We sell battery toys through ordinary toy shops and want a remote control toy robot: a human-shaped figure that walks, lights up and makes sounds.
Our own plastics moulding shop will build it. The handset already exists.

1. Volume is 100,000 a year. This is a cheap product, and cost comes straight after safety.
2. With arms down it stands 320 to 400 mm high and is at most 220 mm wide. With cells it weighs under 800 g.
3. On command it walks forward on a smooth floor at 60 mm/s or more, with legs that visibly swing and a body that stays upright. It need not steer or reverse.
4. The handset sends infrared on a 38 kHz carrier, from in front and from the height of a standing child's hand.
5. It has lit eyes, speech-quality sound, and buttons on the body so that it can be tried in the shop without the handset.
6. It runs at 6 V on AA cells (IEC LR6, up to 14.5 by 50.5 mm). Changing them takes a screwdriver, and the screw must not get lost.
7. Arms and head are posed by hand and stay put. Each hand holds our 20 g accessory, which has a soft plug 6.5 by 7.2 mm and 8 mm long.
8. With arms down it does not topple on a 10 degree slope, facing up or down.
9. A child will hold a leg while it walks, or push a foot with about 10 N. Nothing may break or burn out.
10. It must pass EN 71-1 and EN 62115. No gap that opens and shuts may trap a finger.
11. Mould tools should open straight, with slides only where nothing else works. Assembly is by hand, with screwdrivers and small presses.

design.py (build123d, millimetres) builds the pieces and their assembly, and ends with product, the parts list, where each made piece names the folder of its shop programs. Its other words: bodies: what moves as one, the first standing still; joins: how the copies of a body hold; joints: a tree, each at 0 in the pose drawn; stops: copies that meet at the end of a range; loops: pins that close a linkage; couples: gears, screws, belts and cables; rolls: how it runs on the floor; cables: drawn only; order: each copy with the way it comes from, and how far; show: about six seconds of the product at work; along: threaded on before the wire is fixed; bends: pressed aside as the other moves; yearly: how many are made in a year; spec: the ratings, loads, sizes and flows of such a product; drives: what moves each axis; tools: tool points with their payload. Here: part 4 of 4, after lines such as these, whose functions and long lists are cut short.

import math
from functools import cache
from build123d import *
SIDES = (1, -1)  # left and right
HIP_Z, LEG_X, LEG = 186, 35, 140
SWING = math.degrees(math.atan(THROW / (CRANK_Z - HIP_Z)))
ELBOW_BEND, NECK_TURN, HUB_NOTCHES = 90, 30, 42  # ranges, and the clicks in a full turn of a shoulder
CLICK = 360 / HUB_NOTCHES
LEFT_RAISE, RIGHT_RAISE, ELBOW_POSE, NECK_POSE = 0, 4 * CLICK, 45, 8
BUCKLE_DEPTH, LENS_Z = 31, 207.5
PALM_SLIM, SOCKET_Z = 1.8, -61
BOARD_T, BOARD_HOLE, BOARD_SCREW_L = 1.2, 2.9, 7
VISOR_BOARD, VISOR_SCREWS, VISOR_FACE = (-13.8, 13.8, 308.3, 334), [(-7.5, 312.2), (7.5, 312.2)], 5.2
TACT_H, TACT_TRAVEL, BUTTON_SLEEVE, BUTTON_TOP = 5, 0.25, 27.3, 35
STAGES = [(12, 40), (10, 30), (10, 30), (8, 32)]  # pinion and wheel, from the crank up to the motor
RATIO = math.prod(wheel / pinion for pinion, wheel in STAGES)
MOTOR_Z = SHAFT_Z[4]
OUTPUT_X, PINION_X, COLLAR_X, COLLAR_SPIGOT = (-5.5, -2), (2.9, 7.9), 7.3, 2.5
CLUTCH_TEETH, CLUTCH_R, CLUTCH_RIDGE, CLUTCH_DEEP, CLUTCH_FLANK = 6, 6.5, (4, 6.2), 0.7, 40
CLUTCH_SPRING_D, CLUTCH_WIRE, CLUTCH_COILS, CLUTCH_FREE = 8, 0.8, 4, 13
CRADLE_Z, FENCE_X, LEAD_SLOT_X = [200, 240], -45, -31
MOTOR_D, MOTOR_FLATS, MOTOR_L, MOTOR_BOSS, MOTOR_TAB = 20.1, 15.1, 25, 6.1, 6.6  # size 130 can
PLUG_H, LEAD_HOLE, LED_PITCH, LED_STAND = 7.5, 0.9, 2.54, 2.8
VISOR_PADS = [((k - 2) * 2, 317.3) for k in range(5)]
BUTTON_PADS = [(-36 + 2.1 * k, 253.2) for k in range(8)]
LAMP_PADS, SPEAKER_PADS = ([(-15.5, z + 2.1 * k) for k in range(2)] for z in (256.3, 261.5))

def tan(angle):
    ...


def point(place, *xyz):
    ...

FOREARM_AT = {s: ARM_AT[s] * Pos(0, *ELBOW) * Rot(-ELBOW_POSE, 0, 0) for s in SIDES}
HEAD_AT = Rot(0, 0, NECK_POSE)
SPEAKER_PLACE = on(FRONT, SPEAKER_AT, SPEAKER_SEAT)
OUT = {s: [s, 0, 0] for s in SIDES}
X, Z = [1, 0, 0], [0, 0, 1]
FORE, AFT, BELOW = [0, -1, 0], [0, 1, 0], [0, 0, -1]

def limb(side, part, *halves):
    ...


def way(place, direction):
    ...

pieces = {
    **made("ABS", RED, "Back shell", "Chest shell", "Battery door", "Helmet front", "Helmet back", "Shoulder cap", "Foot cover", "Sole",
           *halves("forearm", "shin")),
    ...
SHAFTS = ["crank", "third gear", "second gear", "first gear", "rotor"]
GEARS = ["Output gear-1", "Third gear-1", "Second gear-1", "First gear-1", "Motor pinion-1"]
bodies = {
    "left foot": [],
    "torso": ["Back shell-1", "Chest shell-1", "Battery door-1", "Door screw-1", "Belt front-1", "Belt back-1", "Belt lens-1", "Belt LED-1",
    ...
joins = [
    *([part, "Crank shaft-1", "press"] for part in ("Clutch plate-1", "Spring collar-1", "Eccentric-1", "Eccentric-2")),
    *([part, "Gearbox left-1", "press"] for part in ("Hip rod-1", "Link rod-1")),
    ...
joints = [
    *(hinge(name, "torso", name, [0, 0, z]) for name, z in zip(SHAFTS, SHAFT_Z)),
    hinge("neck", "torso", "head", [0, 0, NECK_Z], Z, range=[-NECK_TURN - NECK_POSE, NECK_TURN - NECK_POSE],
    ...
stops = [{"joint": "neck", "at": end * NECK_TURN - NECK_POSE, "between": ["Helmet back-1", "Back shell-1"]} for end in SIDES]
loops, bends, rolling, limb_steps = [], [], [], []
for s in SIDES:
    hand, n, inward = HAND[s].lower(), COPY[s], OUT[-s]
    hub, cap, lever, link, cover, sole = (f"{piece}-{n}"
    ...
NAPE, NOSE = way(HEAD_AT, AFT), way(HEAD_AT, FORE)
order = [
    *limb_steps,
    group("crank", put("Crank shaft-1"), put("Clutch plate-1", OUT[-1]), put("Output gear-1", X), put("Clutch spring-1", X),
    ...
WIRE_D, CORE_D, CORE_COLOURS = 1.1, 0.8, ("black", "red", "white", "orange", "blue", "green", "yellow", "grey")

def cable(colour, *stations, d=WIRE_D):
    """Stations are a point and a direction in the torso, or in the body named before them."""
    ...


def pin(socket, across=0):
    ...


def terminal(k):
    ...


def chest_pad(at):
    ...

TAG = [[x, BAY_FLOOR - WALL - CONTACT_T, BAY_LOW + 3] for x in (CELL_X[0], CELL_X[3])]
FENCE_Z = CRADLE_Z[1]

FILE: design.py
cables = [
    cable("black", (TAG[0], FORE), ([-27.5, 8, 233.5], [-0.5, -1, 0.1]), ([LEAD_SLOT_X, 2, FENCE_Z], Z), ([-32.5, -3, 246.5], [-0.2, 0, 1]),
          (pin("J1", 1), AFT)),
    cable("red", (TAG[1], FORE), ([18, 13, 234.5], [-1, 0, 0.5]), ([16.9, 14.5, FENCE_Z], Z), ([10, 16.2, 244], OUT[-1]), ([-10, 16.2, 244], OUT[-1]),
          ([-19, 14, 250], [-0.4, 0, 1]), ([-24, 13.5, 262], [-0.3, 0, 1]), ([-32.5, 13, 277], [-1, 0, 0.4]), (terminal(-1), AFT)),
    cable("red", (terminal(0), FORE), ([-37.5, 13, 268.5], BELOW), ([-38, 13.5, 259], [-0.4, 0, -1]), ([-41.5, 8, 253], FORE), ([-39, -3, 251], X),
          (pin("J1", -1), AFT)),
    *(cable(colour, (pin("J2", 2 * s), FORE), ([s - 15.5, -3, 256], Z), ([s - 15.5, s - 1, 275], Z), ([-8, s - 1, 280.5], X),
            ([20, 3 * s - 1, 279], [1, 0, -0.4]), ([37.4, s * MOTOR_TAB, 269], BELOW), ([37.4, s * MOTOR_TAB, MOTOR_Z + 1], BELOW))
      for s, colour in zip(SIDES, ("red", "black"))),
    *(cable("yellow", (chest_pad(pad), AFT), ([-11.5, -14.4, pad[1] - 2], [1, 0, -0.7]), ([s - 5, -14.4, 254.5 + s], [1, 0, -0.5]),
            (point(SPEAKER_PLACE, 1.35 * s, -8.9, -3.9), FORE)) for s, pad in zip(SIDES[::-1], SPEAKER_PADS)),
    *(cable("green", (chest_pad(pad), AFT), ([0.7 * s - 14, -14.4, 252.5], [0.5, 0, -1]), ([-5, -15, 246 + 0.7 * s], [1, 0, -0.4]),
            ([0.6 * s, -15, FENCE_Z], BELOW), ([LED_PITCH / 2 * s, -15.5, 216], BELOW), ([LED_PITCH / 2 * s, -15.5, LENS_Z + 0.2], BELOW))
      for s, pad in zip(SIDES[::-1], LAMP_PADS)),
]
for colour, k, (eye_x, eye_z) in zip(CORE_COLOURS, range(-2, 3), VISOR_PADS):
    cables.append(cable(colour, (pin("J3", 1.5 * k), FORE), ([-13.5 + 0.5 * k, -6 + k, 285], X), ([-5.5, k - 1.5, 290], Z),
                        ("head", point(HEAD_AT, -5.6, k, 300), Z), ("head", point(HEAD_AT, k - 7, 5 + 0.5 * k, 311), way(HEAD_AT, (0.1, 0.3, 1))),
                        ("head", point(HEAD_AT, eye_x, BOARD_T - VISOR_FACE, eye_z), NOSE), d=CORE_D))
for k, (colour, pad) in enumerate(zip(CORE_COLOURS, BUTTON_PADS)):
    x = k - 34.5
    cables.append(cable(colour, (pin("J4", 1.5 * (k - 3.5)), FORE), ([x, -2, 274], BELOW), ([x, -2, 258], BELOW), ([x, -4.8, 255.2], FORE),
                        ([x, -7.6, 258], Z), ([x, -7.6, 284], Z), ([x, -10.4, 286.8], FORE), ([x, -13.2, 284], BELOW),
                        ([x, -13.2, pad[1] + 8], BELOW), (chest_pad(pad), FORE), d=CORE_D))
MOTOR_RPM, MOTOR_RUNNING, GEAR_YIELD = 9300, 0.0007, 0.66  # loaded speed behind the diode, N m, and what four moulded stages pass on
# The clutch lets go as its ridges ride out on their outer ends: 0.089 N m, or 0.07 to 0.11 at a friction of 0.1 to 0.3.
# Behind diode, fuse and shunt the blocked motor gives 0.16 N m on fresh cells, and 0.12 on cells of 1.2 V.
WIRE_SHEAR, FRICTION, COIL_D = 70000, 0.2, CLUTCH_SPRING_D - CLUTCH_WIRE
CLUTCH_FORCE = WIRE_SHEAR * CLUTCH_WIRE ** 4 / (8 * COIL_D ** 3 * CLUTCH_COILS) * (CLUTCH_FREE - COLLAR_X + OUTPUT_X[1] + CLUTCH_DEEP)
CLUTCH_SLIP = round(CLUTCH_FORCE * (CLUTCH_RIDGE[1] * tan(CLUTCH_FLANK + math.degrees(math.atan(FRICTION))) + FRICTION * COIL_D / 2) / 1000, 3)
LEG_CHAIN = [j for j in joints if j["name"] in ("left ankle", "left hip")]
STEP = 2 * LEG * math.sin(math.radians(SWING))

product = {
    "name": "Remote-controlled walking toy robot",
    "yearly": 100000,
    "pieces": pieces,
    "bodies": bodies,
    "joins": joins,
    "joints": LEG_CHAIN + [j for j in joints if j not in LEG_CHAIN],
    "stops": stops,
    "loops": loops,
    "bends": bends,
    "couples": [{"follows": SHAFTS[k + 1], "drive": SHAFTS[k], "ratio": -large / small, "between": [GEARS[k + 1], GEARS[k]]}
                for k, (small, large) in enumerate(STAGES)],
    "drives": [{"joint": "crank", "by": ["Motor-1", "Motor shaft-1"], "rated": round(MOTOR_RUNNING * RATIO * GEAR_YIELD, 3), "peak": CLUTCH_SLIP,
                "speed": 6 * MOTOR_RPM / RATIO}],
    "rolls": {"along": FORE, "wheels": rolling},
    "tools": [{"on": limb(s, "fist")[0], "at": point(FOREARM_AT[s], 0, 0, SOCKET_Z), "payload_kg": 0.02} for s in SIDES],  # a toy weapon in the fist's socket
    "cables": cables,
    "order": order,
    "show": [
        {"move": {"button 4": TACT_TRAVEL}, "light": True, "seconds": 0.3},  # the lower button starts the demonstration
        {"move": {"button 4": 0}, "seconds": 0.2},
        *({"move": {"crank": 180 * k, "roll": round(2 * STEP * (k // 2), 1)}, "seconds": 0.5, "steady": True} for k in range(1, 7)),
        # arms and head are posed by hand
        {"move": {"left shoulder": 10 * CLICK, "left elbow": -ELBOW_POSE, "right shoulder": -7 * CLICK, "right elbow": ELBOW_BEND - ELBOW_POSE,
                  "neck": 20}, "seconds": 1.2},
        {"move": {"left shoulder": -2 * CLICK, "left elbow": ELBOW_BEND - ELBOW_POSE, "right shoulder": 6 * CLICK, "right elbow": -ELBOW_POSE,
                  "neck": -35}, "seconds": 1.3},
    ],
    "spec": {"size": [None, None, 352], "grams": 600, "volts": 6},
}
